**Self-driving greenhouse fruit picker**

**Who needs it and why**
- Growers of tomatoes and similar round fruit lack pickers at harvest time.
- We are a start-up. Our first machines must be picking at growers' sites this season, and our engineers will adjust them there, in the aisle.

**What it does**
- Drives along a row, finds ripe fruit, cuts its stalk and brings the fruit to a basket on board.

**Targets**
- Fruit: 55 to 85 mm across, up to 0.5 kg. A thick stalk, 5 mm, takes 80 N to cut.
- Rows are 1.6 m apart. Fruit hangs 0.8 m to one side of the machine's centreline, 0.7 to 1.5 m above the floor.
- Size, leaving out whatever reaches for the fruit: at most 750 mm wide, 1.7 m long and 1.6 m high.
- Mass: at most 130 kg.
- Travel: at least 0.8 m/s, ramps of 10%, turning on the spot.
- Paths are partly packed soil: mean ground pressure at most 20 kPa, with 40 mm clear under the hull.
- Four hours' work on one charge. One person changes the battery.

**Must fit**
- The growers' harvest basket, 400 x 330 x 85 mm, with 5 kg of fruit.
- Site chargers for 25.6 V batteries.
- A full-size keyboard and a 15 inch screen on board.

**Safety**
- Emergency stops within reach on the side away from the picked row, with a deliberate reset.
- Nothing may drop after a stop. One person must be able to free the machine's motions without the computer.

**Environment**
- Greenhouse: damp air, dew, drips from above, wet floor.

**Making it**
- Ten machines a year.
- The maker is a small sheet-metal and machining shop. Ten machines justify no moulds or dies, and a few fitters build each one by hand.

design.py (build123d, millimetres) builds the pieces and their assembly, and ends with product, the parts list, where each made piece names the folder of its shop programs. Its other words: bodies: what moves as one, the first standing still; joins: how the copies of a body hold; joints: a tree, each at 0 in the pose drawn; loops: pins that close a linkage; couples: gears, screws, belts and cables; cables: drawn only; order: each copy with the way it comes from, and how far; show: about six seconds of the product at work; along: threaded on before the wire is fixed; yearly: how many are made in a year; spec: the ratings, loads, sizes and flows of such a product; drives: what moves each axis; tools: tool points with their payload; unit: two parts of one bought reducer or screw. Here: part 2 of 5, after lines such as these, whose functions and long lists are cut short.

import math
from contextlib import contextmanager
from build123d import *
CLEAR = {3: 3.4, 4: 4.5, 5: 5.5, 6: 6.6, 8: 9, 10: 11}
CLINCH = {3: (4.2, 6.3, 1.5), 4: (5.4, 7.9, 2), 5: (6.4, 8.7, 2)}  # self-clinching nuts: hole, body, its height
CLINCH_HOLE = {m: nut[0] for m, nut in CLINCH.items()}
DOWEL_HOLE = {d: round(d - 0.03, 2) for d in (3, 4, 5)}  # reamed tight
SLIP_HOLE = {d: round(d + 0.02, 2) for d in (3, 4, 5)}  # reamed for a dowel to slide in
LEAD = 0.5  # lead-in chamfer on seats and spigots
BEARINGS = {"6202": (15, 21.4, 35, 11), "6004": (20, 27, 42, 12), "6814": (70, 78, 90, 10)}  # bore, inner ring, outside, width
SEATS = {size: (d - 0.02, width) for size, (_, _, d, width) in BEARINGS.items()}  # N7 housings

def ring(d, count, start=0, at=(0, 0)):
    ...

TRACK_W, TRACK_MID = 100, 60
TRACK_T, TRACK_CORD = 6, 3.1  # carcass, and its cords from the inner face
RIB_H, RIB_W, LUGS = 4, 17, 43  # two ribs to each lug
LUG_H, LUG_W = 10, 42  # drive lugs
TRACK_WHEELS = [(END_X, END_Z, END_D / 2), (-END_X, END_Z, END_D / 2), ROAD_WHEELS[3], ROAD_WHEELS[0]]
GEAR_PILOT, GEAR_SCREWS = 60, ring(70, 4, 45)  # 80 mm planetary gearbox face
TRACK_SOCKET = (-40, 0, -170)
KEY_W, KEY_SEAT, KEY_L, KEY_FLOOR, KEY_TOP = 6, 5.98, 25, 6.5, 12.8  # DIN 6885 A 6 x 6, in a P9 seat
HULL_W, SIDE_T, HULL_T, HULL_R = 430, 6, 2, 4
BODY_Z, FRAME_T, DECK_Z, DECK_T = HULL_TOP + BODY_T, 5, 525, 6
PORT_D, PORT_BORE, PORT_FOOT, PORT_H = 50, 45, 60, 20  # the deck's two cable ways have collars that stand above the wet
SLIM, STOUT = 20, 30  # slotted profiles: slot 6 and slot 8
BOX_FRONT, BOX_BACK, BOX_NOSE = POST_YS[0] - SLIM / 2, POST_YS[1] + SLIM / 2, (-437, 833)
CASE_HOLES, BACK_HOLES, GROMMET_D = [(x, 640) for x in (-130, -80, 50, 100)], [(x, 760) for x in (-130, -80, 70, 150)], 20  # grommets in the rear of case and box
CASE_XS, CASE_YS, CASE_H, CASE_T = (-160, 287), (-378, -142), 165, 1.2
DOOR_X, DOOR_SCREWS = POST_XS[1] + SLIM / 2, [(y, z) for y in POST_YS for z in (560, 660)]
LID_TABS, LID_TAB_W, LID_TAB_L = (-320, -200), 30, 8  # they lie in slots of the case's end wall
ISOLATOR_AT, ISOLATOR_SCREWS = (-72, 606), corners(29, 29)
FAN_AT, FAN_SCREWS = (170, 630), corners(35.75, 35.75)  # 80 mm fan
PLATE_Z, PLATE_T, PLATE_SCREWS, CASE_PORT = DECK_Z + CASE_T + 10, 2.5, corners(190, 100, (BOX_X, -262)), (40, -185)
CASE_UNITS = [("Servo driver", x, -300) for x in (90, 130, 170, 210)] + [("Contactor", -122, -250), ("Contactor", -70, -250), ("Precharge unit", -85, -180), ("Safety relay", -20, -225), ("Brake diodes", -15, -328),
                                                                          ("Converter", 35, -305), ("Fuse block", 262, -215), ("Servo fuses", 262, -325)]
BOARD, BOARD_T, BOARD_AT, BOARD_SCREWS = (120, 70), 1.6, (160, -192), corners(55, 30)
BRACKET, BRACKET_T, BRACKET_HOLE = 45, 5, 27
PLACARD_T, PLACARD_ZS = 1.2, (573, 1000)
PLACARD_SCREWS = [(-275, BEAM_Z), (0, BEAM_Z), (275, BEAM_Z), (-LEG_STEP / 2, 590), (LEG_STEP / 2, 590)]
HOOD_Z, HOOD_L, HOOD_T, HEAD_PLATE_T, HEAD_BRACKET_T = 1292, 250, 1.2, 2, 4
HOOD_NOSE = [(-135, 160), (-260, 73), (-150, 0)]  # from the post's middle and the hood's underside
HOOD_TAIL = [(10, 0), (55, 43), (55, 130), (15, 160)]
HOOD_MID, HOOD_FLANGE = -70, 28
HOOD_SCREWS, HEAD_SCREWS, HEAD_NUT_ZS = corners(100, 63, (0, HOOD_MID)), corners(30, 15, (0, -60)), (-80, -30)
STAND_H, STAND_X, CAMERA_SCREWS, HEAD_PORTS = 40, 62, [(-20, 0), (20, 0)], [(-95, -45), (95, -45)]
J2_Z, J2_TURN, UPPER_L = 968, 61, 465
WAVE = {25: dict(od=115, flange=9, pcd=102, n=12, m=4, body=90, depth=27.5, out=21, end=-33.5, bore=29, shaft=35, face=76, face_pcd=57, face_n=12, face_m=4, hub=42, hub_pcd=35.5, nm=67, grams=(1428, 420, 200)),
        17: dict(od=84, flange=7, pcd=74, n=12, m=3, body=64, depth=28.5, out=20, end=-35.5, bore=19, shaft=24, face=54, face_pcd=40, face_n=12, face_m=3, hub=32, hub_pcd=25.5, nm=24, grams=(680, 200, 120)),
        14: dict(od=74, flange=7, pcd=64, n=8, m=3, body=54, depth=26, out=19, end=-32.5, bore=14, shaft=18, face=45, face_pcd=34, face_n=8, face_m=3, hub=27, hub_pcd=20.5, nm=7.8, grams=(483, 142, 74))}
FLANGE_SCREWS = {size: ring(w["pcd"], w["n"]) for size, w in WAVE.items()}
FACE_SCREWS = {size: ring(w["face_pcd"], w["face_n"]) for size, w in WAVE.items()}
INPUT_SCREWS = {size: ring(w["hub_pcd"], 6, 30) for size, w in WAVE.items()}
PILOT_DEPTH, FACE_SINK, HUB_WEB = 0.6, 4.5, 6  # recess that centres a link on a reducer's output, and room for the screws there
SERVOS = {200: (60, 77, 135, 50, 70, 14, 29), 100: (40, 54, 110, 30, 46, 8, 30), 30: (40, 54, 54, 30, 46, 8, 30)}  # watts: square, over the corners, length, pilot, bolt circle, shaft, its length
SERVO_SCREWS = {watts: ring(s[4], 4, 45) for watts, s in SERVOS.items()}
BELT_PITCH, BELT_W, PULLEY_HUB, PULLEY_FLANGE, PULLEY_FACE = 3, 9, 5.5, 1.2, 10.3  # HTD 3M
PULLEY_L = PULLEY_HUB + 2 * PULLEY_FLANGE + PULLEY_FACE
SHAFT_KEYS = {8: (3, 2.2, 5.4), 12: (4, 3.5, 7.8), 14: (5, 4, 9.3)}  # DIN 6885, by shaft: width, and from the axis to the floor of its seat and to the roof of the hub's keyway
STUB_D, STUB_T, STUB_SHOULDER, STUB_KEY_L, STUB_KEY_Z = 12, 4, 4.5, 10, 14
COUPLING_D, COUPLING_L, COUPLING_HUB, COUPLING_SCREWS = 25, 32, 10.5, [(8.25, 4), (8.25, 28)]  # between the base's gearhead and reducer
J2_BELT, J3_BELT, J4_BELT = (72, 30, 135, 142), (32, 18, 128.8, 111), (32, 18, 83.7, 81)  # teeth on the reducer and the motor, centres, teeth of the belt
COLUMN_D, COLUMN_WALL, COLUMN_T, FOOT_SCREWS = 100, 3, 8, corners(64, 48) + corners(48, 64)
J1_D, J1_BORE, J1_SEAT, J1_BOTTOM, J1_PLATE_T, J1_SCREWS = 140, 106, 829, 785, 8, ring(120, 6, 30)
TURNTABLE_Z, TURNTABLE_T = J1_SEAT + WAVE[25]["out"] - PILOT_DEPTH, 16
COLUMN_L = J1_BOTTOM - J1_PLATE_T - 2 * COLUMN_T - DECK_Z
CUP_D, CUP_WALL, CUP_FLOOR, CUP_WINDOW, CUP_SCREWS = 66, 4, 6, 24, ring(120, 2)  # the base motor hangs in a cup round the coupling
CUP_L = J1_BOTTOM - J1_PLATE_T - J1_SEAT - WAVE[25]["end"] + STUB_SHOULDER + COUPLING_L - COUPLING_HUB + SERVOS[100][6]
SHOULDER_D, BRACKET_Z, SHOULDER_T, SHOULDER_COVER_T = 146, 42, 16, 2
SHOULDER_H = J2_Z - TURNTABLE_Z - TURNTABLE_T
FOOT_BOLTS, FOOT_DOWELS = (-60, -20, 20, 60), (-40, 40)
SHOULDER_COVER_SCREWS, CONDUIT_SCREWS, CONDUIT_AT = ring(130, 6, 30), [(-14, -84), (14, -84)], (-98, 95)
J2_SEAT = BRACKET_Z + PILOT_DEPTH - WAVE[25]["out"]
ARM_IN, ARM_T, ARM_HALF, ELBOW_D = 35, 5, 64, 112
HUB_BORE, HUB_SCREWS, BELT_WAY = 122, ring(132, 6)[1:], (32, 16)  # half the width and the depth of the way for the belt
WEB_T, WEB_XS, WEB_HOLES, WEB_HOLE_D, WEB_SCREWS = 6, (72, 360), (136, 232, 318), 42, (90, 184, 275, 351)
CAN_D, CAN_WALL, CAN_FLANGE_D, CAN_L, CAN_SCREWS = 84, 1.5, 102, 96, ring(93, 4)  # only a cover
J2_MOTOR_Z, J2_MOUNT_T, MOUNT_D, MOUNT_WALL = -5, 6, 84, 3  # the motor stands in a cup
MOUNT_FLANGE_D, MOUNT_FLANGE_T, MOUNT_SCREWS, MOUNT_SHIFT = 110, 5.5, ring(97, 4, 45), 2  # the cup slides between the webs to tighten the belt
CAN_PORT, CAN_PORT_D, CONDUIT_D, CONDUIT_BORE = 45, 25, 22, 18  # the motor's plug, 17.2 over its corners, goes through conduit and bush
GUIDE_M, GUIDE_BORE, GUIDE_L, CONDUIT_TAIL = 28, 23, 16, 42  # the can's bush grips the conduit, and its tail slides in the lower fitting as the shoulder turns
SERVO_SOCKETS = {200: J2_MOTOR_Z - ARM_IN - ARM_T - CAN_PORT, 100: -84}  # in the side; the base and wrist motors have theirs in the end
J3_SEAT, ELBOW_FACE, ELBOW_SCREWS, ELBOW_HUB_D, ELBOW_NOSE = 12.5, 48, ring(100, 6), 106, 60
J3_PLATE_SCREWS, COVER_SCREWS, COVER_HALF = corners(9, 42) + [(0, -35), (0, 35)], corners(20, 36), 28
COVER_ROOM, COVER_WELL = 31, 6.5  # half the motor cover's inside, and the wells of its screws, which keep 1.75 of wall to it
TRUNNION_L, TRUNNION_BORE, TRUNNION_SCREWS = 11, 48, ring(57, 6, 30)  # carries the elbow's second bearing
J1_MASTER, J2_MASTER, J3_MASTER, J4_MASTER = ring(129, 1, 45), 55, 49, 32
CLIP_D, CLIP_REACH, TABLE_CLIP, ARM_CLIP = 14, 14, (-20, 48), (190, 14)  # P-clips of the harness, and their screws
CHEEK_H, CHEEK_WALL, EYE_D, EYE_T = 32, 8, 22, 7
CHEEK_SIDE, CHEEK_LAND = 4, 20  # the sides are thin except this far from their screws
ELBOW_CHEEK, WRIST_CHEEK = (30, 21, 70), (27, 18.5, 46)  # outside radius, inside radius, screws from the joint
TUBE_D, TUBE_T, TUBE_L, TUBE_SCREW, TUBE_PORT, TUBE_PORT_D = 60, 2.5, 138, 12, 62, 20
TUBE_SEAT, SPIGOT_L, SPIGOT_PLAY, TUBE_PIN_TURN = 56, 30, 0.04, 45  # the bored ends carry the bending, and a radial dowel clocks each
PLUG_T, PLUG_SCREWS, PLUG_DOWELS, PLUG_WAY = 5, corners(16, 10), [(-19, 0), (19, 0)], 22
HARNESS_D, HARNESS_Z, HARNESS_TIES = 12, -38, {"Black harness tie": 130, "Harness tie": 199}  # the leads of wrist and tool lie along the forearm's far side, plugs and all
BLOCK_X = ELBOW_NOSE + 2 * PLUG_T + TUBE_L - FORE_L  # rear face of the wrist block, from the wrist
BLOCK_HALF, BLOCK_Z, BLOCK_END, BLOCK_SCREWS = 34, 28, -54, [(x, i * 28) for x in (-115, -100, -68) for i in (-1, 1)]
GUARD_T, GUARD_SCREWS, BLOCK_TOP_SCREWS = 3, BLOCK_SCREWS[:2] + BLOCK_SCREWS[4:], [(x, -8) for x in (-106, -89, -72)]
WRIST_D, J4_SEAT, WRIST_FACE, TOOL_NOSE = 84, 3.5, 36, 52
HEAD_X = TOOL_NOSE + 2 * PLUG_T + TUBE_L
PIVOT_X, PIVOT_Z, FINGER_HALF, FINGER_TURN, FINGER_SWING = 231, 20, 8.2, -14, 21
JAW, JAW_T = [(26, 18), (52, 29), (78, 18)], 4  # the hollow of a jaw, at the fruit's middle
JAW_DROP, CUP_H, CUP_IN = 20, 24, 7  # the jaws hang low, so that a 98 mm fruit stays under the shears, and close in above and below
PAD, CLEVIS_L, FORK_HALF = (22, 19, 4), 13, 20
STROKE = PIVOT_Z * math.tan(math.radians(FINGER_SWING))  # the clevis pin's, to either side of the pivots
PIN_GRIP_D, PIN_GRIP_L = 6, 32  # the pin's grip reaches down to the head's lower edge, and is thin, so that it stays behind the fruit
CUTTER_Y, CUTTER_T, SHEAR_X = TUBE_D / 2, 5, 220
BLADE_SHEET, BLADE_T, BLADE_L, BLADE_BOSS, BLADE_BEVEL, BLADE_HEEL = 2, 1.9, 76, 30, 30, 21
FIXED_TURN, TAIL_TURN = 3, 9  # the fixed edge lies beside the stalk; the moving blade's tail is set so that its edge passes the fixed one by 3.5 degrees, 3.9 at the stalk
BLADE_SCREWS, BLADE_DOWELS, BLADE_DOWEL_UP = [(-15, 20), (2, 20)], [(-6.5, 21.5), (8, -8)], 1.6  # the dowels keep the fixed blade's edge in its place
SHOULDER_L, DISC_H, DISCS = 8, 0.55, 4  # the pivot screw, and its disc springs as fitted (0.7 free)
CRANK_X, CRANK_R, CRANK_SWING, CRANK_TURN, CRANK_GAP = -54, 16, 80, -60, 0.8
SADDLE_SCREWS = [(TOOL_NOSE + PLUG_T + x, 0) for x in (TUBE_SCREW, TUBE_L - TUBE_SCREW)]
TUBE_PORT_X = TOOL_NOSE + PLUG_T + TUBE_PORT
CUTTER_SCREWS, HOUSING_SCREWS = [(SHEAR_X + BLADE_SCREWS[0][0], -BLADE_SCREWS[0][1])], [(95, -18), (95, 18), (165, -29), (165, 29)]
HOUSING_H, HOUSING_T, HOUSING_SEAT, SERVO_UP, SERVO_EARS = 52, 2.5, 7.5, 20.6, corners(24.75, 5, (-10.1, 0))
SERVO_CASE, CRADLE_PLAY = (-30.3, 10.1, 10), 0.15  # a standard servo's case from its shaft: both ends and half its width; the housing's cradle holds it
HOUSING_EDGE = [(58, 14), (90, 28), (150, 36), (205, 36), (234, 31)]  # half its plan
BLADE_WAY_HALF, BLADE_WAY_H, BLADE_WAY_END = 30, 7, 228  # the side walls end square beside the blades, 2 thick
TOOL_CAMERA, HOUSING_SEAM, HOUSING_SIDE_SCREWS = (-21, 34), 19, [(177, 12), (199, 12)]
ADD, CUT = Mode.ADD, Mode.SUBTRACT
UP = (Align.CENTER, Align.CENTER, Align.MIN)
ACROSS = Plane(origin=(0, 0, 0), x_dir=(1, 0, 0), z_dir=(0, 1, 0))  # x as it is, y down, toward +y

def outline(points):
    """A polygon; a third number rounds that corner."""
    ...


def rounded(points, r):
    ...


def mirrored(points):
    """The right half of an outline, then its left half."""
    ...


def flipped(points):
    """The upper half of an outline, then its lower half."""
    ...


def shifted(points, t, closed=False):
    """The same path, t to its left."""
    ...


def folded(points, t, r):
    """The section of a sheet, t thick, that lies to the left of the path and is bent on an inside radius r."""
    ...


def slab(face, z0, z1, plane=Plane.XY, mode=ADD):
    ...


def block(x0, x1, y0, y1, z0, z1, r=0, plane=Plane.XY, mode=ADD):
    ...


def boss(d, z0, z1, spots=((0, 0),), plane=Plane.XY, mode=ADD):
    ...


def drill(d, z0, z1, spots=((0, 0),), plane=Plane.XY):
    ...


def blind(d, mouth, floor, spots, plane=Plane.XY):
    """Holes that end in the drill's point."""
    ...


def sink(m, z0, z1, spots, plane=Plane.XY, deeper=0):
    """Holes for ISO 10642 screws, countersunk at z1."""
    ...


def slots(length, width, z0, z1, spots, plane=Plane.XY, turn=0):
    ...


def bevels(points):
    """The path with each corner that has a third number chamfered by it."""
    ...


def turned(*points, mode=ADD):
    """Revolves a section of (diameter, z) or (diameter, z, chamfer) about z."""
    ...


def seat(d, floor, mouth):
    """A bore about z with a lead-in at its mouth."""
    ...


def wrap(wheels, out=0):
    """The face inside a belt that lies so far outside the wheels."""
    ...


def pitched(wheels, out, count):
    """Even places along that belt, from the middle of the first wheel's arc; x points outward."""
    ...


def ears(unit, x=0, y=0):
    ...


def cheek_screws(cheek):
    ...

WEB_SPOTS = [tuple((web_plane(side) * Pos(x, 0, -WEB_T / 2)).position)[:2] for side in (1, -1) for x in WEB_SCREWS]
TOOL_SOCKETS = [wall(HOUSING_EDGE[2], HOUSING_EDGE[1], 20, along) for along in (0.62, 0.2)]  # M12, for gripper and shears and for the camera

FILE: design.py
def make_case_base():
    (near, far), (front, back), top = CASE_XS, CASE_YS, CASE_H - CASE_T
    local = lambda spots: [(x, z - DECK_Z) for x, z in spots]
    ahead, behind = (-front - CASE_T, -front), (-back, -back + CASE_T)
    with BuildPart() as part:
        slab(folded([(front, top), (front, 0), (back, 0), (back, top)], CASE_T, CASE_T), near, far, Plane.YZ)
        slab(folded([(near - 3 * CASE_T, CASE_H + 4), (near - 3 * CASE_T, 0), (near, 0)], CASE_T, CASE_T), 3 - back, -front - 3, Plane.XZ)  # end wall
        slots(LID_TAB_W + 4, CASE_T + 0.6, near - 3 * CASE_T, near, [(y, CASE_H - CASE_T / 2) for y in LID_TABS], Plane.YZ)
        drill(CLEAR[5], 0, CASE_T, PLATE_SCREWS)
        drill(PORT_FOOT + 4, 0, CASE_T, [CASE_PORT])
        drill(12, *ahead, local([ISOLATOR_AT]), Plane.XZ)
        drill(CLEAR[4], *ahead, local([(ISOLATOR_AT[0] + x, ISOLATOR_AT[1] + z) for x, z in ISOLATOR_SCREWS]), Plane.XZ)
        slots(62, 5.5, *ahead, local([(x, 566 + 12 * k) for x in (18, 98) for k in range(9)]), Plane.XZ)
        slots(56, 5, *behind, local([(FAN_AT[0], FAN_AT[1] + 10 * k) for k in range(-3, 4)]), Plane.XZ)
        drill(CLEAR[4], *behind, local([(FAN_AT[0] + x, FAN_AT[1] + z) for x, z in FAN_SCREWS]), Plane.XZ)
        drill(GROMMET_D, *behind, local(CASE_HOLES), Plane.XZ)
    return part.part


def make_case_lid():
    near, outside = CASE_XS[0] - CASE_T, DOOR_X + CASE_T
    with BuildPart() as part:
        slab(folded([(outside, 4), (outside, CASE_H), (near, CASE_H)], CASE_T, CASE_T), -CASE_YS[1], -CASE_YS[0], Plane.XZ)
        block(BOX_FRONT + 3, BOX_BACK, 2, CASE_H - 4, DOOR_X, outside, 2, Plane.YZ)  # the door
        drill(CLEAR[5], DOOR_X, outside, [(y, z - DECK_Z) for y, z in DOOR_SCREWS], Plane.YZ)
        for y in LID_TABS:
            slab(Pos(near, y) * outline(flipped([(0, LID_TAB_W / 2), (-LID_TAB_L, LID_TAB_W / 2, 4)])), CASE_H - CASE_T, CASE_H)
    return part.part


def make_mounting_plate():
    with BuildPart() as part:
        block(CASE_XS[0] + 10, CASE_XS[1] - 5, CASE_YS[0] + 8, CASE_YS[1] - 8, 0, PLATE_T, 4)
        drill(CLEAR[5], 0, PLATE_T, PLATE_SCREWS)
        drill(PORT_D + 6, 0, PLATE_T, [CASE_PORT])
        block(80, 220, -342, -258, 0, PLATE_T, 10, mode=CUT)  # air way under the servo drivers
        drill(CLINCH_HOLE[4], 0, PLATE_T, [spot for unit in CASE_UNITS for spot in ears(*unit)])
        drill(CLINCH_HOLE[3], 0, PLATE_T, [(BOARD_AT[0] + x, BOARD_AT[1] + y) for x, y in BOARD_SCREWS])
    return part.part


def make_io_board():
    with BuildPart() as part:
        block(-BOARD[0] / 2, BOARD[0] / 2, -BOARD[1] / 2, BOARD[1] / 2, 0, BOARD_T)
        drill(3.2, 0, BOARD_T, BOARD_SCREWS)
    return part.part


# Placard and camera heads


def make_placard():
    with BuildPart() as part:
        slab(outline(mirrored([(132, PLACARD_ZS[0], 3), (295, PLACARD_ZS[1], 3)])), 0, PLACARD_T)
        drill(CLEAR[6], 0, PLACARD_T, PLACARD_SCREWS)
    return part.part


def make_head_bracket():
    back, top = -STOUT / 2, -HEAD_PLATE_T
    with BuildPart() as part:
        slab(folded([(back, -132), (back, top), (-90, top)], HEAD_BRACKET_T, HULL_R), -43, 43, Plane.YZ)
        drill(CLEAR[6], -back, HEAD_BRACKET_T - back, [(0, z) for z in HEAD_NUT_ZS], Plane.XZ)
        drill(CLEAR[4], top - HEAD_BRACKET_T, top, HEAD_SCREWS)
    return part.part


def make_head_plate():
    with BuildPart() as part:
        block(-HOOD_L / 2, HOOD_L / 2, HOOD_NOSE[2][0], HOOD_TAIL[0][0], -HEAD_PLATE_T, 0, 3)
        drill(CLEAR[4], -HEAD_PLATE_T, 0, HOOD_SCREWS)
        drill(CLINCH_HOLE[4], -HEAD_PLATE_T, 0, HEAD_SCREWS + [(i * STAND_X, HOOD_MID) for i in (-1, 1)])
        drill(GROMMET_D, -HEAD_PLATE_T, 0, HEAD_PORTS)
    return part.part


def make_camera_stand():
    with BuildPart() as part:
        slab(folded([(-STAND_X - 10, 0), (-42, 0), (-42, STAND_H - 2), (42, STAND_H - 2), (42, 0), (STAND_X + 10, 0)], 2, 2), -22, 22, Plane.XZ)
        drill(CLEAR[4], 0, STAND_H, CAMERA_SCREWS + [(-STAND_X, 0), (STAND_X, 0)])
    return part.part


def hood_half(path, screws):
    with BuildPart() as part:
        slab(folded(path, HOOD_T, HOOD_T), -HOOD_L / 2, HOOD_L / 2, Plane.YZ)
        drill(CLINCH_HOLE[4], 0, HOOD_T, screws)
    return part.part


def make_hood_nose():
    return hood_half([(HOOD_MID, HOOD_NOSE[0][1]), *HOOD_NOSE, (HOOD_NOSE[2][0] + HOOD_FLANGE, 0)], HOOD_SCREWS[::2])


def make_hood_tail():
    return hood_half([(HOOD_TAIL[0][0] - HOOD_FLANGE, 0), *HOOD_TAIL, (HOOD_MID, HOOD_TAIL[3][1])], HOOD_SCREWS[1::2])


def make_hood_end():
    with BuildPart() as part:
        slab(outline(rounded(HOOD_NOSE + HOOD_TAIL, 2 * HOOD_T)), -HOOD_T / 2, HOOD_T / 2, Plane.YZ)
    return part.part


def make_hood_face():
    with BuildPart() as part:
        add(make_hood_end())
        drill(52, -HOOD_T, HOOD_T, [(HOOD_MID, STAND_H + 25)], Plane.YZ)
    return part.part


# Column and base joint


def make_column_foot():
    with BuildPart() as part:
        block(-75, 75, -75, 75, 0, COLUMN_T, 12)
        drill(PORT_FOOT + 6, 0, COLUMN_T)
        drill(CLEAR[6], 0, COLUMN_T, FOOT_SCREWS)
    return part.part


def make_column_tube():
    with BuildPart() as part:
        boss(COLUMN_D, 0, COLUMN_L)
        drill(COLUMN_D - 2 * COLUMN_WALL, 0, COLUMN_L)
    return part.part


def make_column_ring():
    with BuildPart() as part:
        boss(J1_D, 0, COLUMN_T)
        drill(80, 0, COLUMN_T)
        drill(CLEAR[6], 0, COLUMN_T, J1_SCREWS)
    return part.part


def make_base_motor_plate():
    pilot, spigot, bore, floor = SERVOS[100][3] + 0.04, J1_BORE - 0.04, CUP_D - 2 * CUP_WALL, CUP_FLOOR - CUP_L
    with BuildPart() as part:
        turned((pilot, -CUP_L, LEAD), (CUP_D, -CUP_L, LEAD), (CUP_D, 0), (J1_D, 0, LEAD), (J1_D, J1_PLATE_T, LEAD), (spigot, J1_PLATE_T), (spigot, J1_PLATE_T + 1.5, LEAD), (96, J1_PLATE_T + 1.5), (96, J1_PLATE_T - 2),
               (bore, J1_PLATE_T - 2, LEAD), (bore, floor), (pilot, floor))
        drill(CLEAR[4], -CUP_L, floor, SERVO_SCREWS[100])
        drill(CLEAR[6], 0, J1_PLATE_T, J1_SCREWS)
        sink(4, J1_PLATE_T, 0, CUP_SCREWS, deeper=0.2)
        drill(CUP_WINDOW, 0, CUP_D / 2, [(0, -CUP_WINDOW / 2 - 2)], Plane.XZ)  # way to the coupling's lower screw
    return part.part


def make_base_housing():
    w, low = WAVE[25], J1_BOTTOM - J1_SEAT
    with BuildPart() as part:
        turned((w["body"] + 0.02, -14), (J1_BORE, -14), (J1_BORE, low, LEAD), (J1_D, low, LEAD), (J1_D, w["out"] - 2, 1), (w["od"] + 3, w["out"] - 2, LEAD), (w["od"] + 3, 0), (w["body"] + 0.02, 0, LEAD))
        drill(w["m"], -14, 0, FLANGE_SCREWS[25])
        drill(6, low, low + 18, J1_SCREWS)
        blind(SLIP_HOLE[3], w["out"] - 2, w["out"] - 10, J1_MASTER)
        drill(4, low, low + 12, CUP_SCREWS)
    return part.part


def input_flange(size, *rest):
    """The disc that is centred on a reducer's input end and screwed to it; rest is what stands on it."""
    hub = WAVE[size]["hub"]
    turned((rest[-1][0], 0), (hub + 0.04, 0), (hub + 0.04, -2, 0.3), (hub + 5, -2), (hub + 5, STUB_T, 0.3), *rest)
    sink(3, 0, STUB_T, INPUT_SCREWS[size])


def make_motor_hub():  # its plain pin takes the coupling
    d, length = SERVOS[100][5] - 0.01, STUB_SHOULDER + COUPLING_HUB
    with BuildPart() as part:
        input_flange(25, (d + 3, STUB_T), (d + 3, STUB_SHOULDER), (d, STUB_SHOULDER), (d, length, LEAD), (0, length))
    return part.part


def stub(size):
    seat_d, length, (width, floor, _) = STUB_D - 0.01, STUB_SHOULDER + PULLEY_L - PULLEY_FLANGE - 0.5, SHAFT_KEYS[STUB_D]
    with BuildPart() as part:
        input_flange(size, (13.4, STUB_T), (13.4, STUB_SHOULDER), (seat_d, STUB_SHOULDER), (seat_d, length, LEAD), (0, length))
        slots(STUB_KEY_L, width - 0.02, -STUB_D, -floor, [(0, STUB_KEY_Z)], Plane.YZ, 90)  # P9 seat for the pulley's key
    return part.part


def make_shoulder_stub():
    return stub(25)


def make_elbow_stub():
    return stub(17)


def make_wrist_stub():
    return stub(14)


def make_turntable():
    w, edge = WAVE[25], BRACKET_Z + SHOULDER_T
    with BuildPart() as part:
        boss(SHOULDER_D, 0, TURNTABLE_T)
        block(-SHOULDER_D / 2, SHOULDER_D / 2, -SHOULDER_D, 0, 0, TURNTABLE_T)
        block(-SHOULDER_D, SHOULDER_D, -SHOULDER_D, -edge, 0, TURNTABLE_T, mode=CUT)
        drill(w["face"] + 0.04, 0, PILOT_DEPTH)
        drill(w["shaft"] + 3, 0, 3)
        drill(CLEAR[4], 0, TURNTABLE_T, FACE_SCREWS[25])
        drill(8, TURNTABLE_T - FACE_SINK, TURNTABLE_T, FACE_SCREWS[25])
        line = -BRACKET_Z - SHOULDER_T / 2
        drill(CLEAR[6], 0, TURNTABLE_T, [(x, line) for x in FOOT_BOLTS])
        drill(11, 0, 6.5, [(x, line) for x in FOOT_BOLTS])
        drill(DOWEL_HOLE[5], 0, TURNTABLE_T, [(x, line) for x in FOOT_DOWELS])
        drill(SLIP_HOLE[3], 0, TURNTABLE_T, J1_MASTER)
        drill(5, 0, TURNTABLE_T, [TABLE_CLIP])
    return part.part


def make_shoulder_bracket():
    w, half = WAVE[25], SHOULDER_D / 2
    with BuildPart() as part:
        boss(SHOULDER_D, 0, SHOULDER_T)
        block(-half, half, -SHOULDER_H, 0, 0, SHOULDER_T)
        drill(w["face"] + 0.04, 0, PILOT_DEPTH)
        drill(w["shaft"] + 3, 0, SHOULDER_T)
        drill(CLEAR[4], 0, SHOULDER_T, FACE_SCREWS[25])
        drill(72, SHOULDER_T - FACE_SINK, SHOULDER_T)
        drill(4, 0, SHOULDER_T, SHOULDER_COVER_SCREWS + CONDUIT_SCREWS)
        drill(6, -SHOULDER_H, 16 - SHOULDER_H, [(x, -SHOULDER_T / 2) for x in FOOT_BOLTS], ACROSS)
        blind(SLIP_HOLE[5], -SHOULDER_H, 12 - SHOULDER_H, [(x, -SHOULDER_T / 2) for x in FOOT_DOWELS], ACROSS)
        drill(SLIP_HOLE[3], 0, SHOULDER_T, [(0, J2_MASTER)])
    return part.part


def make_shoulder_cover():
    with BuildPart() as part:
        boss(SHOULDER_D - 2, 0, SHOULDER_COVER_T)
        drill(CLEAR[4], 0, SHOULDER_COVER_T, SHOULDER_COVER_SCREWS)
    return part.part


def make_conduit_bracket():
    face, (level, out) = BRACKET_Z + SHOULDER_T, CONDUIT_AT
    with BuildPart() as part:
        slab(folded([(-76, face), (level, face), (level, out + 20)][::-1], 2, 2), -22, 22, Plane.YZ)
        drill(CLEAR[4], face, face + 2, CONDUIT_SCREWS)
        drill(GUIDE_M + 0.3, level, level + 2, [(0, -out)], ACROSS)
    return part.part


# Upper arm


def make_shoulder_hub():
    w = WAVE[25]
    with BuildPart() as part:
        turned((HUB_BORE, -ARM_IN, LEAD), (SHOULDER_D, -ARM_IN, LEAD), (SHOULDER_D, ARM_IN, LEAD), (HUB_BORE, ARM_IN, LEAD), (HUB_BORE, J2_SEAT), (w["body"] + 0.02, J2_SEAT, LEAD), (w["body"] + 0.02, 10), (HUB_BORE, 10))
        block(0, SHOULDER_D, -BELT_WAY[0], BELT_WAY[0], -ARM_IN, BELT_WAY[1] - ARM_IN, mode=CUT)
        drill(w["m"], 10, J2_SEAT, FLANGE_SCREWS[25])
        drill(4, ARM_IN - 13, ARM_IN, HUB_SCREWS)
        drill(4, -ARM_IN, 13 - ARM_IN, HUB_SCREWS)
    return part.part


def arm_plate(z0, z1):
    """What both sides of the upper arm share; z1 is the outer face."""
    low, high = sorted((z0, z1))
    slab(outline(flipped([(0, ARM_HALF), (UPPER_L, ELBOW_D / 2)])), low, high)
    boss(SHOULDER_D, low, high)
    boss(ELBOW_D, low, high, [(UPPER_L, 0)])
    sink(4, z0, z1, HUB_SCREWS)
    sink(3, z0, z1, WEB_SPOTS)


def make_near_plate():
    z0, z1, motor = ARM_IN, ARM_IN + ARM_T, UPPER_L - J3_BELT[2]
    with BuildPart() as part:
        arm_plate(z0, z1)
        drill(WAVE[25]["body"] + 4, z0, z1)
        drill(WAVE[17]["od"] + 2.3, z0, z1, [(UPPER_L, 0)])
        slots(79 + 2 * MOUNT_SHIFT, 79, z0, z1, [(J2_BELT[2], 0)])
        drill(SLIP_HOLE[3], z0, z1, [(J2_MASTER, 0)])
        slots(61, 57, z0, z1, [(motor, 0)])
        drill(4, z0, z1, [(J2_BELT[2] + x, y) for x, y in CAN_SCREWS + MOUNT_SCREWS])
        drill(4, z0, z1, [(UPPER_L + x, y) for x, y in ELBOW_SCREWS + cheek_screws(ELBOW_CHEEK)] + [(motor + x, y) for x, y in J3_PLATE_SCREWS])
    return part.part


def make_far_plate():
    z0, z1, motor = -ARM_IN, -ARM_IN - ARM_T, UPPER_L - J3_BELT[2]
    with BuildPart() as part:
        arm_plate(z0, z1)
        drill(3.6, z1, z0, [(UPPER_L + x, y) for x, y in TRUNNION_SCREWS])  # wide, so that the trunnion finds the bearing's axis
        drill(SLIP_HOLE[3], z1, z0, [(UPPER_L + J3_MASTER, 0)])
        drill(5, z1, z0, [ARM_CLIP])
        block(motor - 54, motor + 30, -30, 30, z1, z0, 12, mode=CUT)  # the elbow motor and the tool camera's lead pass through
        drill(3, z1, z0, [(motor + x, y) for x, y in COVER_SCREWS])
    return part.part


def make_elbow_trunnion():
    d = BEARINGS["6814"][0] - 0.02
    with BuildPart() as part:
        turned((TRUNNION_BORE, 0, LEAD), (d, 0, LEAD), (d, TRUNNION_L, 1), (TRUNNION_BORE, TRUNNION_L, 2))
        drill(3, 0, TRUNNION_L, TRUNNION_SCREWS)
    return part.part


def make_arm_web():
    with BuildPart() as part:
        block(*WEB_XS, -ARM_IN, ARM_IN, -WEB_T, 0)
        drill(WEB_HOLE_D, -WEB_T, 0, [(x, 0) for x in WEB_HOLES])
        for z in (-ARM_IN, ARM_IN - 10):
            drill(3, z, z + 10, [(x, -WEB_T / 2) for x in WEB_SCREWS], Plane.XZ)
    return part.part


def make_motor_mount():
    pilot, bore, top = SERVOS[200][3] + 0.04, MOUNT_D - 2 * MOUNT_WALL, ARM_IN - J2_MOTOR_Z + J2_MOUNT_T
    under = top - MOUNT_FLANGE_T
    with BuildPart() as part:
        turned((pilot, 0, LEAD), (MOUNT_D, 0, LEAD), (MOUNT_D, under), (MOUNT_FLANGE_D, under, LEAD), (MOUNT_FLANGE_D, top, LEAD), (bore, top, LEAD), (bore, J2_MOUNT_T), (pilot, J2_MOUNT_T, LEAD))
        drill(CLEAR[4], 0, J2_MOUNT_T, SERVO_SCREWS[200])
        slots(CLEAR[4] + 2 * MOUNT_SHIFT, CLEAR[4], under, top, MOUNT_SCREWS)
    return part.part


def make_motor_can():
    with BuildPart() as part:
        turned((CAN_D - 2 * CAN_WALL, 0, LEAD), (CAN_FLANGE_D, 0), (CAN_FLANGE_D, 4, LEAD), (CAN_D, 4), (CAN_D, CAN_L, 1.5), (0, CAN_L), (0, CAN_L - 3), (CAN_D - 2 * CAN_WALL, CAN_L - 3))
        drill(CLEAR[4], 0, 4, CAN_SCREWS)
        drill(CAN_PORT_D, -CAN_D / 2, 0, [(0, CAN_PORT)], Plane.YZ)
    return part.part


def make_elbow_flange():
    w, plate = WAVE[17], ARM_IN + ARM_T
    with BuildPart() as part:
        turned((w["body"] + 0.02, J3_SEAT, LEAD), (w["od"] + 2, J3_SEAT, LEAD), (w["od"] + 2, plate), (ELBOW_D, plate), (ELBOW_D, ELBOW_FACE, LEAD), (42, ELBOW_FACE), (42, ELBOW_FACE - 4), (w["body"] + 0.02, ELBOW_FACE - 4))
        drill(w["m"], J3_SEAT, J3_SEAT + 12, FLANGE_SCREWS[17])
        drill(CLEAR[4], plate, ELBOW_FACE, ELBOW_SCREWS)
    return part.part


def make_elbow_motor_plate():
    t, reach = ELBOW_FACE - ARM_IN - ARM_T, J3_BELT[2] - ELBOW_D / 2 - 3
    with BuildPart() as part:
        slab(outline(flipped([(-32, 52, 4), (20, 52, 4), (20, 32, 6), (reach, 32, 4)])), 0, t)
        drill(SERVOS[100][3] + 0.04, 0, t)
        sink(4, 0, t, SERVO_SCREWS[100])
        slots(8.5, 4.5, 0, t, J3_PLATE_SCREWS + [(J3_BELT[2] + x, y) for x, y in cheek_screws(ELBOW_CHEEK)])
    return part.part


def cheek(belt, sizes):
    outer, inner, screw = sizes
    d, w = EYE_D, EYE_T
    with BuildPart() as part:
        slab(wrap([(0, 0, outer), (-belt[2], 0, outer)]), 0, CHEEK_H)
        slab(wrap([(0, 0, inner), (-belt[2], 0, inner)]), 0, CHEEK_H - CHEEK_WALL, mode=CUT)
        for ends in ((0, screw - CHEEK_LAND), (screw + CHEEK_LAND, belt[2])):
            slab(wrap([(-x, 0, outer - CHEEK_SIDE) for x in ends]), 0, CHEEK_H - CHEEK_WALL, mode=CUT)
        drill(d - 3, 0, CHEEK_H, [(0, 0), (-belt[2], 0)])
        for x in (0, -belt[2]):
            with Locations((x, 0, CHEEK_H - LEAD)):
                Cone(d / 2, d / 2 + LEAD, LEAD, align=UP, mode=CUT)
        drill(d, CHEEK_H - w, CHEEK_H, [(0, 0), (-belt[2], 0)])
        drill(CLEAR[4], 0, CHEEK_H, cheek_screws(sizes))
    return part.part


def make_elbow_cheek():
    return cheek(J3_BELT, ELBOW_CHEEK)


def make_wrist_cheek():
    return cheek(J4_BELT, WRIST_CHEEK)


def make_cheek_plug():
    d, w = EYE_D, EYE_T
    with BuildPart() as part:
        turned((0, 0), (d - 0.04, 0, LEAD), (d - 0.04, w, 0.3), (9, w), (9, w - 2), (0, w - 2))
    return part.part


def make_motor_cover():
    with BuildPart() as part:
        slab(wrap([(COVER_HALF, 0, 42), (-COVER_HALF, 0, 42)]), 0, 38)
        fillet(part.faces().sort_by(Axis.Z)[-1].edges(), 8)
        boss(12, 0, 5, COVER_SCREWS)
        slab(wrap([(COVER_HALF, 0, COVER_ROOM), (-COVER_HALF, 0, COVER_ROOM)]), 0, 35.5, mode=CUT)
        slots(37, CLIP_D + 2, -75, 75, [(0, 0)], Plane.YZ, 90)  # a mouth at each end: the cover goes on over the harness
        drill(CLEAR[3], 0, 5, COVER_SCREWS)
        drill(COVER_WELL, 5, 38, COVER_SCREWS)
    return part.part


# Forearm and wrist


def link_hub(part, size, d, half, nose, face):
    """A drum that encloses a reducer, is screwed to its output at z = face, and has a flat for a tube plug."""
    w = WAVE[size]
    boss(d, -half, half)
    block(0, nose, -TUBE_D / 2, TUBE_D / 2, -half, half)
    fillet([e for e in part.edges().filter_by(Axis.Z) if 0 < e.center().X < nose and abs(abs(e.center().Y) - TUBE_D / 2) < 0.01], 9)
    seat(w["od"] + 4, face + PILOT_DEPTH, half)
    drill(w["face"] + 0.04, face, half)
    drill(w["od"] + 4, -half, face - HUB_WEB)
    drill(w["shaft"] + 3, -half, half)
    drill(CLEAR[3], -half, half, FACE_SCREWS[size])
    drill(4, nose - 9, nose, PLUG_SCREWS, Plane.YZ)
    blind(SLIP_HOLE[4], nose, nose - 6, PLUG_DOWELS, Plane.YZ)


def make_elbow_hub():
    half, (d, width) = ARM_IN - 2, SEATS["6814"]
    with BuildPart() as part:
        link_hub(part, 17, ELBOW_HUB_D, half, ELBOW_NOSE, J3_SEAT - WAVE[17]["out"])
        seat(d, width - half, -half)
        blind(SLIP_HOLE[3], -half, 6 - half, [(J3_MASTER, 0)])
    return part.part


def make_tool_hub():
    with BuildPart() as part:
        link_hub(part, 14, WRIST_D, BLOCK_Z - 2, TOOL_NOSE, J4_SEAT - WAVE[14]["out"])
        drill(SLIP_HOLE[3], -BLOCK_Z, 0, [(J4_MASTER, 0)])
    return part.part

def make_tube_plug():
    spigot, end = TUBE_SEAT - SPIGOT_PLAY, PLUG_T + SPIGOT_L
    with BuildPart() as part:
        turned((PLUG_WAY, 0), (TUBE_D, 0, LEAD), (TUBE_D, PLUG_T), (spigot, PLUG_T), (spigot, end, 1), (48, end, LEAD), (48, PLUG_T), (PLUG_WAY, PLUG_T))
        drill(CLEAR[4], 0, PLUG_T, PLUG_SCREWS)
        drill(DOWEL_HOLE[4], 0, PLUG_T, PLUG_DOWELS)
        for plane in (Plane.YZ, Plane.XZ):
            drill(3, -TUBE_D / 2, TUBE_D / 2, [(0, PLUG_T + TUBE_SCREW)], plane)
            drill(DOWEL_HOLE[3], -TUBE_D / 2, TUBE_D / 2, [(0, PLUG_T + TUBE_SCREW)], plane.rotated((0, 0, TUBE_PIN_TURN)))  # four, so that one plug suits every end
    return part.part


def make_arm_tube():
    ends = [(0, TUBE_SCREW), (0, TUBE_L - TUBE_SCREW)]
    with BuildPart() as part:
        boss(TUBE_D, 0, TUBE_L)
        drill(TUBE_D - 2 * TUBE_T, 0, TUBE_L)
        seat(TUBE_SEAT, SPIGOT_L + 1, 0)
        seat(TUBE_SEAT, TUBE_L - SPIGOT_L - 1, TUBE_L)
        for plane in (Plane.YZ, Plane.XZ):
            drill(CLEAR[3], -TUBE_D / 2, TUBE_D / 2, ends, plane)
        drill(SLIP_HOLE[3], 0, TUBE_D / 2, ends, Plane.YZ.rotated((0, 0, TUBE_PIN_TURN)))
    return part.part


def make_tool_tube():
    with BuildPart() as part:
        add(make_arm_tube())
        drill(TUBE_PORT_D, 0, TUBE_D / 2, [(0, TUBE_PORT)], Plane.XZ)  # way for the actuator's lead
    return part.part


def make_wrist_block():
    motor = -J4_BELT[2]
    with BuildPart() as part:
        block(BLOCK_X, BLOCK_END, -BLOCK_HALF, BLOCK_HALF, -BLOCK_Z, BLOCK_Z, 3)
        block(motor - 24, motor + 24, -22, 22, -BLOCK_Z, BLOCK_Z, 6.5, mode=CUT)
        drill(4, BLOCK_Z - 12, BLOCK_Z, BLOCK_SCREWS)
        drill(4, -BLOCK_Z, 12 - BLOCK_Z, GUARD_SCREWS)
        drill(3, BLOCK_HALF - 8, BLOCK_HALF, BLOCK_TOP_SCREWS, ACROSS)
        drill(4, BLOCK_X, BLOCK_X + 9, PLUG_SCREWS, Plane.YZ)
        blind(SLIP_HOLE[4], BLOCK_X, BLOCK_X + 6, PLUG_DOWELS, Plane.YZ)
    return part.part


def wrist_plate(part, z0, z1):
    slab(outline(flipped([(BLOCK_X, BLOCK_HALF, 3), (0, BLOCK_HALF)])), z0, z1)
    boss(WRIST_D, z0, z1)
    fillet([e for e in part.edges().filter_by(Axis.Z) if -WRIST_D / 2 < e.center().X < 0], 12)


def make_wrist_arm():
    w, motor = WAVE[14], -J4_BELT[2]
    with BuildPart() as part:
        wrist_plate(part, BLOCK_Z, WRIST_FACE)
        boss(w["od"] - 2, J4_SEAT, BLOCK_Z)
        seat(w["body"] + 0.02, WRIST_FACE - 4, J4_SEAT)
        drill(36, J4_SEAT, WRIST_FACE)
        drill(w["m"], J4_SEAT, J4_SEAT + 12, FLANGE_SCREWS[14])
        slots(32.2, 30.2, BLOCK_Z, WRIST_FACE, [(motor, 0)])
        slots(6.5, 4.5, BLOCK_Z, WRIST_FACE, [(motor + x, y) for x, y in SERVO_SCREWS[30]])
        slots(10, 8, WRIST_FACE - 4.3, WRIST_FACE, [(motor + x, y) for x, y in SERVO_SCREWS[30]])
        sink(4, BLOCK_Z, WRIST_FACE, BLOCK_SCREWS)
        drill(4, BLOCK_Z, WRIST_FACE, cheek_screws(WRIST_CHEEK))
    return part.part


def make_wrist_guard():
    with BuildPart() as part:
        wrist_plate(part, -BLOCK_Z - GUARD_T, -BLOCK_Z)
        drill(CLEAR[4], -BLOCK_Z - GUARD_T, -BLOCK_Z, GUARD_SCREWS)
        block(-J4_BELT[2] - 16, -J4_BELT[2] + 16, -16, 16, -BLOCK_Z - GUARD_T, -BLOCK_Z, 6, mode=CUT)  # window over the motor's socket
        drill(SLIP_HOLE[3], -BLOCK_Z - GUARD_T, -BLOCK_Z, [(J4_MASTER, 0)])
    return part.part


# Gripper and shears


def make_gripper_head():
    gap, lug = FINGER_HALF + 0.3, FORK_HALF
    with BuildPart() as part:
        block(-40, CUTTER_Y, -28, 28, 0, 10, 2, Plane.YZ)
        for i in (-1, 1):
            block(i * gap, i * lug, -28, 28, 10, 38, 2, Plane.YZ)
        drill(4, 0, 10, PLUG_SCREWS, Plane.YZ)
        blind(SLIP_HOLE[4], 0, 6, PLUG_DOWELS, Plane.YZ)
        drill(10, 0, 10, plane=Plane.YZ)  # the actuator's nose, M10
        drill(DOWEL_HOLE[4], -lug, lug, [(PIVOT_X - HEAD_X, i * PIVOT_Z) for i in (-1, 1)], ACROSS)
        slots(2 * STROKE + PIN_GRIP_D + 1, PIN_GRIP_D + 1, -lug, 0, [(PIVOT_X - HEAD_X, 0)], ACROSS)  # the clevis pin comes out downward anywhere in its stroke
        drill(4, CUTTER_Y - 12, CUTTER_Y, [(x - HEAD_X, i * z) for x, z in CUTTER_SCREWS for i in (-1, 1)], ACROSS)
    return part.part


def make_clevis():
    with BuildPart() as part:
        block(-8, 8, -4, 4, -CLEVIS_L, 4.5, 2.5, Plane.YZ)  # 16.4 over the corners, so it screws on between the head's lugs
        block(-8, 5, -4.4, 4.4, -4, 4, mode=CUT)
        drill(4, -CLEVIS_L, -7, plane=Plane.YZ)
        drill(SLIP_HOLE[3], 0, 8, plane=ACROSS)  # the pin slides through one cheek and screws into the other, so nothing presses on the fork
        drill(4, -8, 0, plane=ACROSS)
    return part.part


def make_clevis_pin():  # screwed hand-tight into the lower cheek, without thread locker; its grip is knurled
    with BuildPart() as part:
        turned((0, -PIN_GRIP_L), (PIN_GRIP_D, -PIN_GRIP_L, LEAD), (PIN_GRIP_D, 0, 0.2), (4, 0), (4, 3.5), (2.98, 3.5), (2.98, 16, 0.2), (0, 16))
    return part.part


def pad_planes(down):
    """The four faces of a jaw's cup, whose middle lies on that side of z = 0."""
    planes = []
    for a, b in zip(JAW, JAW[1:]):
        along = Vector(*b) - Vector(*a)
        for i in (-1, 1):
            slope = Vector(0, -CUP_IN, i * CUP_H)
            planes.append(Plane(origin=Vector(*a, down * JAW_DROP) + (along + slope) / 2, x_dir=along, z_dir=along.cross(slope) * i))
    return planes


def finger(down):
    x0, y0 = JAW[0]
    with BuildPart() as part:
        boss(13, -FINGER_HALF, FINGER_HALF)
        slab(outline([(0, -4), (9, -2, 3), (x0, y0 - 3), (x0 + 18, y0 + 5), (x0 + 18, y0 + 8, 1), (x0 - 2, y0 + 5, 5), (0, 6.5)]), -FINGER_HALF, FINGER_HALF)
        rib = Pos(0, 0, down * JAW_DROP) * outline([*JAW, *[(x, y + JAW_T) for x, y in JAW[::-1]]])
        for i in (-1, 1):
            extrude(rib, amount=math.hypot(CUP_H, CUP_IN), dir=Vector(0, -CUP_IN, i * CUP_H).normalized())
        slab(wrap([(0, 0, 6), (0, -PIVOT_Z - 0.75, 4.5)]), 0.3, 4)
        drill(4.25, -FINGER_HALF, FINGER_HALF)
        slots(5.5, 3.25, 0, 5, [(0, -PIVOT_Z - 0.75)], turn=90)
    return part.part


def make_finger():
    return finger(1)


def make_far_finger():
    return finger(-1)


def make_finger_pad():
    with BuildPart() as part:
        block(-PAD[0] / 2, PAD[0] / 2, -PAD[1] / 2, PAD[1] / 2, 0, PAD[2], 2)
    return part.part


def make_cutter_plate():
    with BuildPart() as part:
        slab(outline(flipped(rounded(HOUSING_EDGE, 6))), 0, CUTTER_T)
        drill(3, 0, CUTTER_T, HOUSING_SCREWS)
        drill(4, 0, CUTTER_T, [(SHEAR_X + x, y) for x, y in [(0, 0), BLADE_SCREWS[1]]])
        drill(CLEAR[4], 0, CUTTER_T, [(SHEAR_X + x, y) for x, y in BLADE_SCREWS[:1]])
        sink(4, 0, CUTTER_T, CUTTER_SCREWS)
        sink(3, 0, CUTTER_T, SADDLE_SCREWS)
        drill(DOWEL_HOLE[3], 0, CUTTER_T, [(SHEAR_X + x, y) for x, y in BLADE_DOWELS])
        slots(40, 28, 0, CUTTER_T, [(TUBE_PORT_X + 2, 0)])
    return part.part


def blade(edge, side):
    """A blade whose edge runs along y = 0 from x = 24; it lies on that side, and is bevelled away from z = 0."""
    land, run = 0.1, BLADE_T / math.tan(math.radians(BLADE_BEVEL))
    low, high = sorted((0, -side * BLADE_T))
    boss(BLADE_BOSS, low, high)
    slab(outline(edge), low, high)
    slab(outline([(-side * land, 0), (side * run, -side * BLADE_T), (-side * land, -side * BLADE_T)]), BLADE_HEEL, BLADE_L + 1, Plane.YZ, CUT)


def make_fixed_blade():
    with BuildPart() as part:
        blade([(24, 0), (BLADE_L, 0), (BLADE_L, 5, 1), (28, 13, 6), (10, 26, 3), (-20, 27.5, 3), (-22, 14, 3), (0, 0), (18, 4.5, 1), (24, 4.5, 1)], 1)
        drill(5.1, -BLADE_T, 0)
        for d, spots in ((CLEAR[4], BLADE_SCREWS), (3.1, BLADE_DOWELS)):
            drill(d, -BLADE_T, 0, [tuple(Vector(spot).rotate(Axis.Z, -FIXED_TURN))[:2] for spot in spots])
    return part.part


def make_moving_blade():
    near, far, tail = 4 - CRANK_X, CRANK_R - CRANK_X + 1, Plane.XY.rotated((0, 0, TAIL_TURN))
    with BuildPart() as part:
        slab(wrap([(0, 0, 7), (-far, 0, 7)]), 0, BLADE_T, tail)  # tail
        blade([(24, 0), (BLADE_L, 0), (BLADE_L, -5, 1), (28, -14, 6), (0, -14), (0, 0), (18, -4.5, 1), (24, -4.5, 1)], -1)
        drill(5.1, 0, BLADE_T)
        slots(far - near + 5.7, 5.7, 0, BLADE_T, [(-(near + far) / 2, 0)], tail)
    return part.part


def make_tool_housing():
    edge, roof = flipped(HOUSING_EDGE)[::-1], HOUSING_H - HOUSING_T
    shaft, (tail, nose, half) = SHEAR_X + CRANK_X, SERVO_CASE
    posts = sorted((shaft - x, y) for x, y in SERVO_EARS)
    with BuildPart() as part:
        slab(outline(rounded(edge, 6)), 0, HOUSING_H)
        slab(outline([(50, 34), (135, HOUSING_H + 1), (50, HOUSING_H + 1)]), -40, 40, Plane.XZ, CUT)
        chamfer([e for e in part.edges() if e.bounding_box().min.Z > 30], 2)
        slab(outline(rounded(shifted(edge, HOUSING_T, True)[1:-1], 4)), 0, 38, mode=CUT)
        slab(outline(rounded(shifted(edge, HOUSING_T + 1, True)[2:-2], 4)), 0, roof, mode=CUT)
        block(62, 92, -9, 9, 0, 30, 4, mode=CUT)
        boss(10, 0, 39, HOUSING_SCREWS[:2])
        boss(10, 0, roof, HOUSING_SCREWS[2:])
        block(posts[0][0] - 5, posts[2][0] + 6, -half - HOUSING_T, half + HOUSING_T, SERVO_UP, roof)  # the servo's cradle; its ears lie on the rim
        block(shaft - nose - CRADLE_PLAY, shaft - tail + CRADLE_PLAY, -half - CRADLE_PLAY, half + CRADLE_PLAY, SERVO_UP, roof, mode=CUT)
        block(shaft - 8.5, shaft - 3.5, -half - HOUSING_T, 0, SERVO_UP, roof - 5, mode=CUT)  # way for its lead
        boss(19, 212, HOUSING_EDGE[-1][0] - 1, [TOOL_CAMERA], Plane.YZ)
        drill(2.3, SERVO_UP, SERVO_UP + 10, posts)
        drill(14.2, 200, 240, [TOOL_CAMERA], Plane.YZ)
        drill(CLEAR[3], 0, HOUSING_H, HOUSING_SCREWS)
        drill(6.5, HOUSING_SEAT, HOUSING_H, HOUSING_SCREWS)
        slab(outline(flipped([(190, BLADE_WAY_HALF), (BLADE_WAY_END, BLADE_WAY_HALF), (BLADE_WAY_END, 40), (240, 40)])), 0, BLADE_WAY_H, mode=CUT)  # way for the blades
        block(178, 194, 18, 40, 30, 40, 2, Plane.XZ, CUT)  # window
        for plane in TOOL_SOCKETS:
            drill(16.3, -HOUSING_T - 1, 1, plane=plane)
        side = HOUSING_EDGE[2][1]
        boss(8, side - 11, side - 1, HOUSING_SIDE_SCREWS, Plane.XZ)
        drill(2.3, side - 11, side, HOUSING_SIDE_SCREWS, Plane.XZ)
        with BuildSketch(Plane.XY.offset(HOUSING_SEAM)):  # seam, along the front half
            with Locations((HOUSING_EDGE[2][0] + 2, 0)):
                Rectangle(100, 100, align=(Align.MIN, Align.CENTER))
            add(outline(rounded(shifted(edge, 0.6, True), 5.4)), mode=CUT)
        extrude(amount=1, mode=CUT)
    return part.part


# Bought parts


def make_screw(kind, m, length):
    """ISO 4762 cap, ISO 7380 button, ISO 10642 sunk and ISO 4026 set screws."""
    head = {3: (5.5, 5.7), 4: (7, 7.6), 5: (8.5, 9.5), 6: (10, 10.5), 8: (13, 14), 10: (16, 17.5)}[m][kind == "Button"]
    tip = [(0, -length), (m, -length, min(0.12 * m, 0.6))]
    shape, top, key = {"Cap": ([(m, 0), (head, 0), (head, m, 0.1 * m)], m, 0.8 * m), "Sunk": ([(m, -0.62 * m), (2.24 * m, 0)], 0, 0.62 * m), "Set": ([(m, 0)], 0, m / 2),
                       "Button": ([(m, 0), (head, 0), (head, 0.08 * m), (0.9 * head, 0.22 * m), (0.7 * head, 0.42 * m), (0.42 * head, 0.55 * m)], 0.55 * m, 0.6 * m)}[kind]
    with BuildPart() as part:
        turned(*tip, *shape, (0, top))
        slab(outline(ring(1.155 * key, 6)), top - 0.45 * m, top, mode=CUT)
    return part.part


def make_tapping_screw():
    with BuildPart() as part:
        turned((0, -9.5), (0.6, -9.5), (2.9, -7.2), (2.9, 0), (5.5, 0), (5.5, 1.4), (3.6, 2.4), (0, 2.4))
    return part.part


def make_sleeve(bore, d, length):
    """Washers, spacers and dowels."""
    with BuildPart() as part:
        turned(*([(bore, 0), (d, 0), (d, length), (bore, length)] if bore else [(0, 0), (d, 0, 0.1 * d), (d, length, 0.1 * d), (0, length)]))
    return part.part


def make_nut(m, across, height):
    with BuildPart() as part:
        slab(outline(ring(1.155 * across, 6)), 0, height)
        drill(m, 0, height)
    return part.part


def make_lock_nut():
    with BuildPart() as part:
        add(make_nut(4, 7, 3.2))
        turned((4, 3.2), (6.6, 3.2), (6.6, 5, 0.5), (4, 5))
    return part.part


def make_clinch_nut(m):
    hole, body, height = CLINCH[m]
    with BuildPart() as part:
        turned((m, -0.9), (hole, -0.9), (hole, 0), (body, 0), (body, height), (m, height))
    return part.part


def make_pivot_screw():
    with BuildPart() as part:
        turned((0, -8), (4, -8, 0.4), (4, -1.2), (3, -1.2), (3, 0), (4.97, 0), (4.97, SHOULDER_L), (9, SHOULDER_L), (9, SHOULDER_L + 4, 0.4), (0, SHOULDER_L + 4))
        slab(outline(ring(2.9, 6)), SHOULDER_L + 1.5, SHOULDER_L + 4, mode=CUT)
    return part.part


def make_disc_spring():
    with BuildPart() as part:
        turned((10, 0), (9.4, 0), (5.2, DISC_H - 0.4), (5.2, DISC_H), (5.8, DISC_H), (10, 0.4))
    return part.part


def make_hammer_nut(m, length, width, thick, bevel, neck):
    with BuildPart() as part:
        slab(outline(bevels([(-length / 2, 0), (-length / 2, -thick, bevel), (length / 2, -thick, bevel), (length / 2, 0)])), -width / 2, width / 2, Plane.YZ)
        block(-width / 2, width / 2, -width / 2, width / 2, 0, neck, 1)
        drill(m, -thick, neck)
    return part.part


def make_corner_bracket():
    with BuildPart() as part:
        slab(outline([(0, 0), (BRACKET, 0), (BRACKET, BRACKET_T), (BRACKET_T, BRACKET), (0, BRACKET)]), -14, 14, Plane.XZ)
        block(BRACKET_T, BRACKET, -11, 11, BRACKET_T, BRACKET, mode=CUT)
        drill(CLEAR[6], 0, BRACKET_T, [(BRACKET_HOLE, 0)])
        drill(CLEAR[6], 0, BRACKET_T, [(0, BRACKET_HOLE)], Plane.YZ)
    return part.part


def make_bearing_ring(size, outer):
    bore, middle, d, width = BEARINGS[size]
    with BuildPart() as part:
        turned(*([(middle + 0.2, 0), (d, 0, 0.3), (d, width, 0.3), (middle + 0.2, width)] if outer else [(bore, 0), (middle, 0), (middle, width), (bore, width)]))
    return part.part


def make_thin_ring(outer):
    bore, middle, d, width = BEARINGS["6814"]
    gap = 0.2 * outer
    race = [(middle + gap, width), (middle + gap, width - 3 + gap), (middle + 6 + gap, width / 2), (middle + gap, 3 - gap), (middle + gap, 0)]
    with BuildPart() as part:
        turned(*race, *([(d, 0, 0.3), (d, width, 0.3)] if outer else [(bore, 0), (bore, width)]))
    return part.part


def make_key(width, length, floor):
    with BuildPart() as part:
        slab(wrap([(0, i * (length - width) / 2, width / 2) for i in (-1, 1)]), floor, floor + width, Plane.YZ)
    return part.part


def make_coupling():
    r, bore, hub, far = COUPLING_D / 2, SERVOS[100][5] + 0.01, COUPLING_HUB, COUPLING_L - COUPLING_HUB
    folds = [(18 + 6 * (k % 2), hub + (far - hub) * k / 8) for k in range(9)]
    with BuildPart() as part:
        turned((bore, 0, 0.3), (2 * r, 0, LEAD), (2 * r, hub), *folds, (2 * r, far), (2 * r, COUPLING_L, LEAD), (bore, COUPLING_L, 0.3), (bore, far), *[(d - 2, z) for d, z in folds[::-1]], (bore, hub))
        for (x, z), way in zip(COUPLING_SCREWS, (1, -1)):  # each hub is slit, and half cut through behind its screw
            block(0, r, -0.5, 0.5, z - 4, z + 4, mode=CUT)
            block(0, r, -r, r, z + 4.4 * way - 0.4, z + 4.4 * way + 0.4, mode=CUT)
            drill(3, -r, 0, [(x, -z)], ACROSS)
            drill(CLEAR[3], 0, r, [(x, -z)], ACROSS)
            drill(6, 4, r, [(x, -z)], ACROSS)
    return part.part


def make_grommet(hole, bore, sheet):
    with BuildPart() as part:
        turned((bore, -sheet - 2, 0.4), (hole, -sheet - 2), (hole + 1.4, -sheet), (hole, -sheet), (hole, 0), (hole + 5, 0), (hole + 5, 2, 0.8), (bore, 2, 0.4))
    return part.part


def make_port_grommet():
    low = -DECK_T
    with BuildPart() as part:
        turned((PORT_BORE, low - 3, 0.4), (PORT_D, low - 3), (PORT_D + 1.4, low), (PORT_D, low), (PORT_D, 0), (PORT_FOOT, 0), (PORT_FOOT, 3, 1), (PORT_D, 3), (PORT_D, PORT_H, 0.8), (PORT_BORE, PORT_H, 0.8))
    return part.part


def make_cable_tie():
    with BuildPart() as part:
        block(-16.2, 16.2, -16.2, 16.2, -2.4, 2.4, 2)
        block(16, 21, 8, 16, -3.5, 3.5)
        block(-15, 15, -15, 15, -4, 4, 1, mode=CUT)
    return part.part


def make_harness_tie():
    loop = [(0, 0, TUBE_D / 2), (0, HARNESS_Z, HARNESS_D / 2)]
    with BuildPart() as part:
        slab(wrap(loop, 1.2), -2.4, 2.4)
        block(-TUBE_D / 2 - 6, -TUBE_D / 2 + 2, 0, 8, -3.5, 3.5)
        slab(wrap(loop), -4, 4, mode=CUT)
    return part.part


def make_track():
    rib = outline(flipped([(-1, RIB_W / 2), (RIB_H + 1, RIB_W / 2 - 1.5)]))
    lug = outline(flipped([(-TRACK_CORD - LUG_H, 6), (0, 12)]))
    with BuildPart() as part:
        with BuildSketch(Plane.XY.offset(-TRACK_W / 2)):
            add([place * Pos(TRACK_T - TRACK_CORD, 0) * rib for place in pitched(TRACK_WHEELS, TRACK_CORD, 2 * LUGS)])
            add(wrap(TRACK_WHEELS, TRACK_T))
            add(wrap(TRACK_WHEELS, TRACK_T + RIB_H), mode=Mode.INTERSECT)
            add(wrap(TRACK_WHEELS), mode=CUT)
        extrude(amount=TRACK_W, dir=(0, 0, 1))
        with BuildSketch(Plane.XY.offset(-LUG_W / 2)):
            add([place * lug for place in pitched(TRACK_WHEELS, TRACK_CORD, LUGS)])
        extrude(amount=LUG_W, dir=(0, 0, 1))
    return part.part


def socket(point, way):
    """A keyed socket for a lead's plug, sunk into the face at that point."""
    slab(outline(bevels([(-7, -5), (7, -5), (7, 5, 3), (-7, 5)])), -6, 1, Plane(origin=point, z_dir=way), CUT)


def make_track_motor():
    with BuildPart() as part:
        turned((40, 3), (GEAR_PILOT, 3, LEAD), (GEAR_PILOT, 0), (80, 0, 1), (80, -88), (76, -88), (76, -92), (80, -92), (80, -200), (72, -200), (72, -262, 3), (0, -262), (0, -42), (32.2, -42), (32.2, -1.4), (28, -1.4), (28, 0), (40, 0))
        drill(6, -12, 0, GEAR_SCREWS)
        socket(TRACK_SOCKET, (-1, 0, 0))
    return part.part


def make_track_motor_output():
    with BuildPart() as part:
        turned((20, -1.5, LEAD), (32, -1.5), (32, -41.8), (0, -41.8), (0, -39), (20, -39))
        block(0, KEY_TOP, -KEY_W / 2, KEY_W / 2, -39, 0, mode=CUT)
    return part.part


def make_wave_housing(size):
    w = WAVE[size]
    with BuildPart() as part:
        turned((w["shaft"] + 0.9, -w["depth"]), (w["body"], -w["depth"], 0.8), (w["body"], 0), (w["od"], 0), (w["od"], w["flange"]), (w["body"], w["flange"]), (w["body"], w["out"] - 1, 0.8),
               (w["face"] + 0.9, w["out"] - 1), (w["face"] + 0.9, 2), (w["shaft"] + 0.9, 2))
        drill(w["m"] + 0.5, 0, w["flange"], FLANGE_SCREWS[size])
    return part.part


def make_wave_output(size):
    w = WAVE[size]
    with BuildPart() as part:
        turned((w["shaft"] + 0.9, 2.3), (w["face"], 2.3, LEAD), (w["face"], w["out"], 0.2), (w["shaft"] + 5, w["out"]), (w["shaft"] + 5, w["out"] - 1), (w["shaft"] + 0.9, w["out"] - 1))
        drill(w["face_m"], w["out"] - 1.5 * w["face_m"], w["out"], FACE_SCREWS[size])
    return part.part


def make_wave_input(size):
    w = WAVE[size]
    with BuildPart() as part:
        turned((w["bore"], w["end"]), (w["hub"], w["end"]), (w["hub"], -w["depth"] - 0.4), (w["shaft"], -w["depth"] - 0.4), (w["shaft"], w["out"] + 1, LEAD), (w["bore"], w["out"] + 1))
        drill(3, w["end"], w["end"] + 4.5, INPUT_SCREWS[size])
    return part.part


def make_servo_case(watts, gearhead=0):
    square, over, length, pilot, _, shaft, _ = SERVOS[watts]
    length += gearhead
    with BuildPart() as part:
        block(-square / 2, square / 2, -square / 2, square / 2, 20 - length, 0)
        boss(over, -length, 0, mode=Mode.INTERSECT)
        turned((0, -length), (square, -length, 2), (square, 20 - length), (0, 20 - length))  # encoder cap
        turned((0, 0), (pilot, 0), (pilot, 2.5, 0.3), (0, 2.5))
        drill(shaft + 0.1, -20, 2.5)
        drill(4, -8, 0, SERVO_SCREWS[watts])
        if watts in SERVO_SOCKETS and not gearhead:
            socket((-square / 2, 0, SERVO_SOCKETS[watts]), (-1, 0, 0))
        else:
            socket((0, 0, -length), (0, 0, -1))
    return part.part
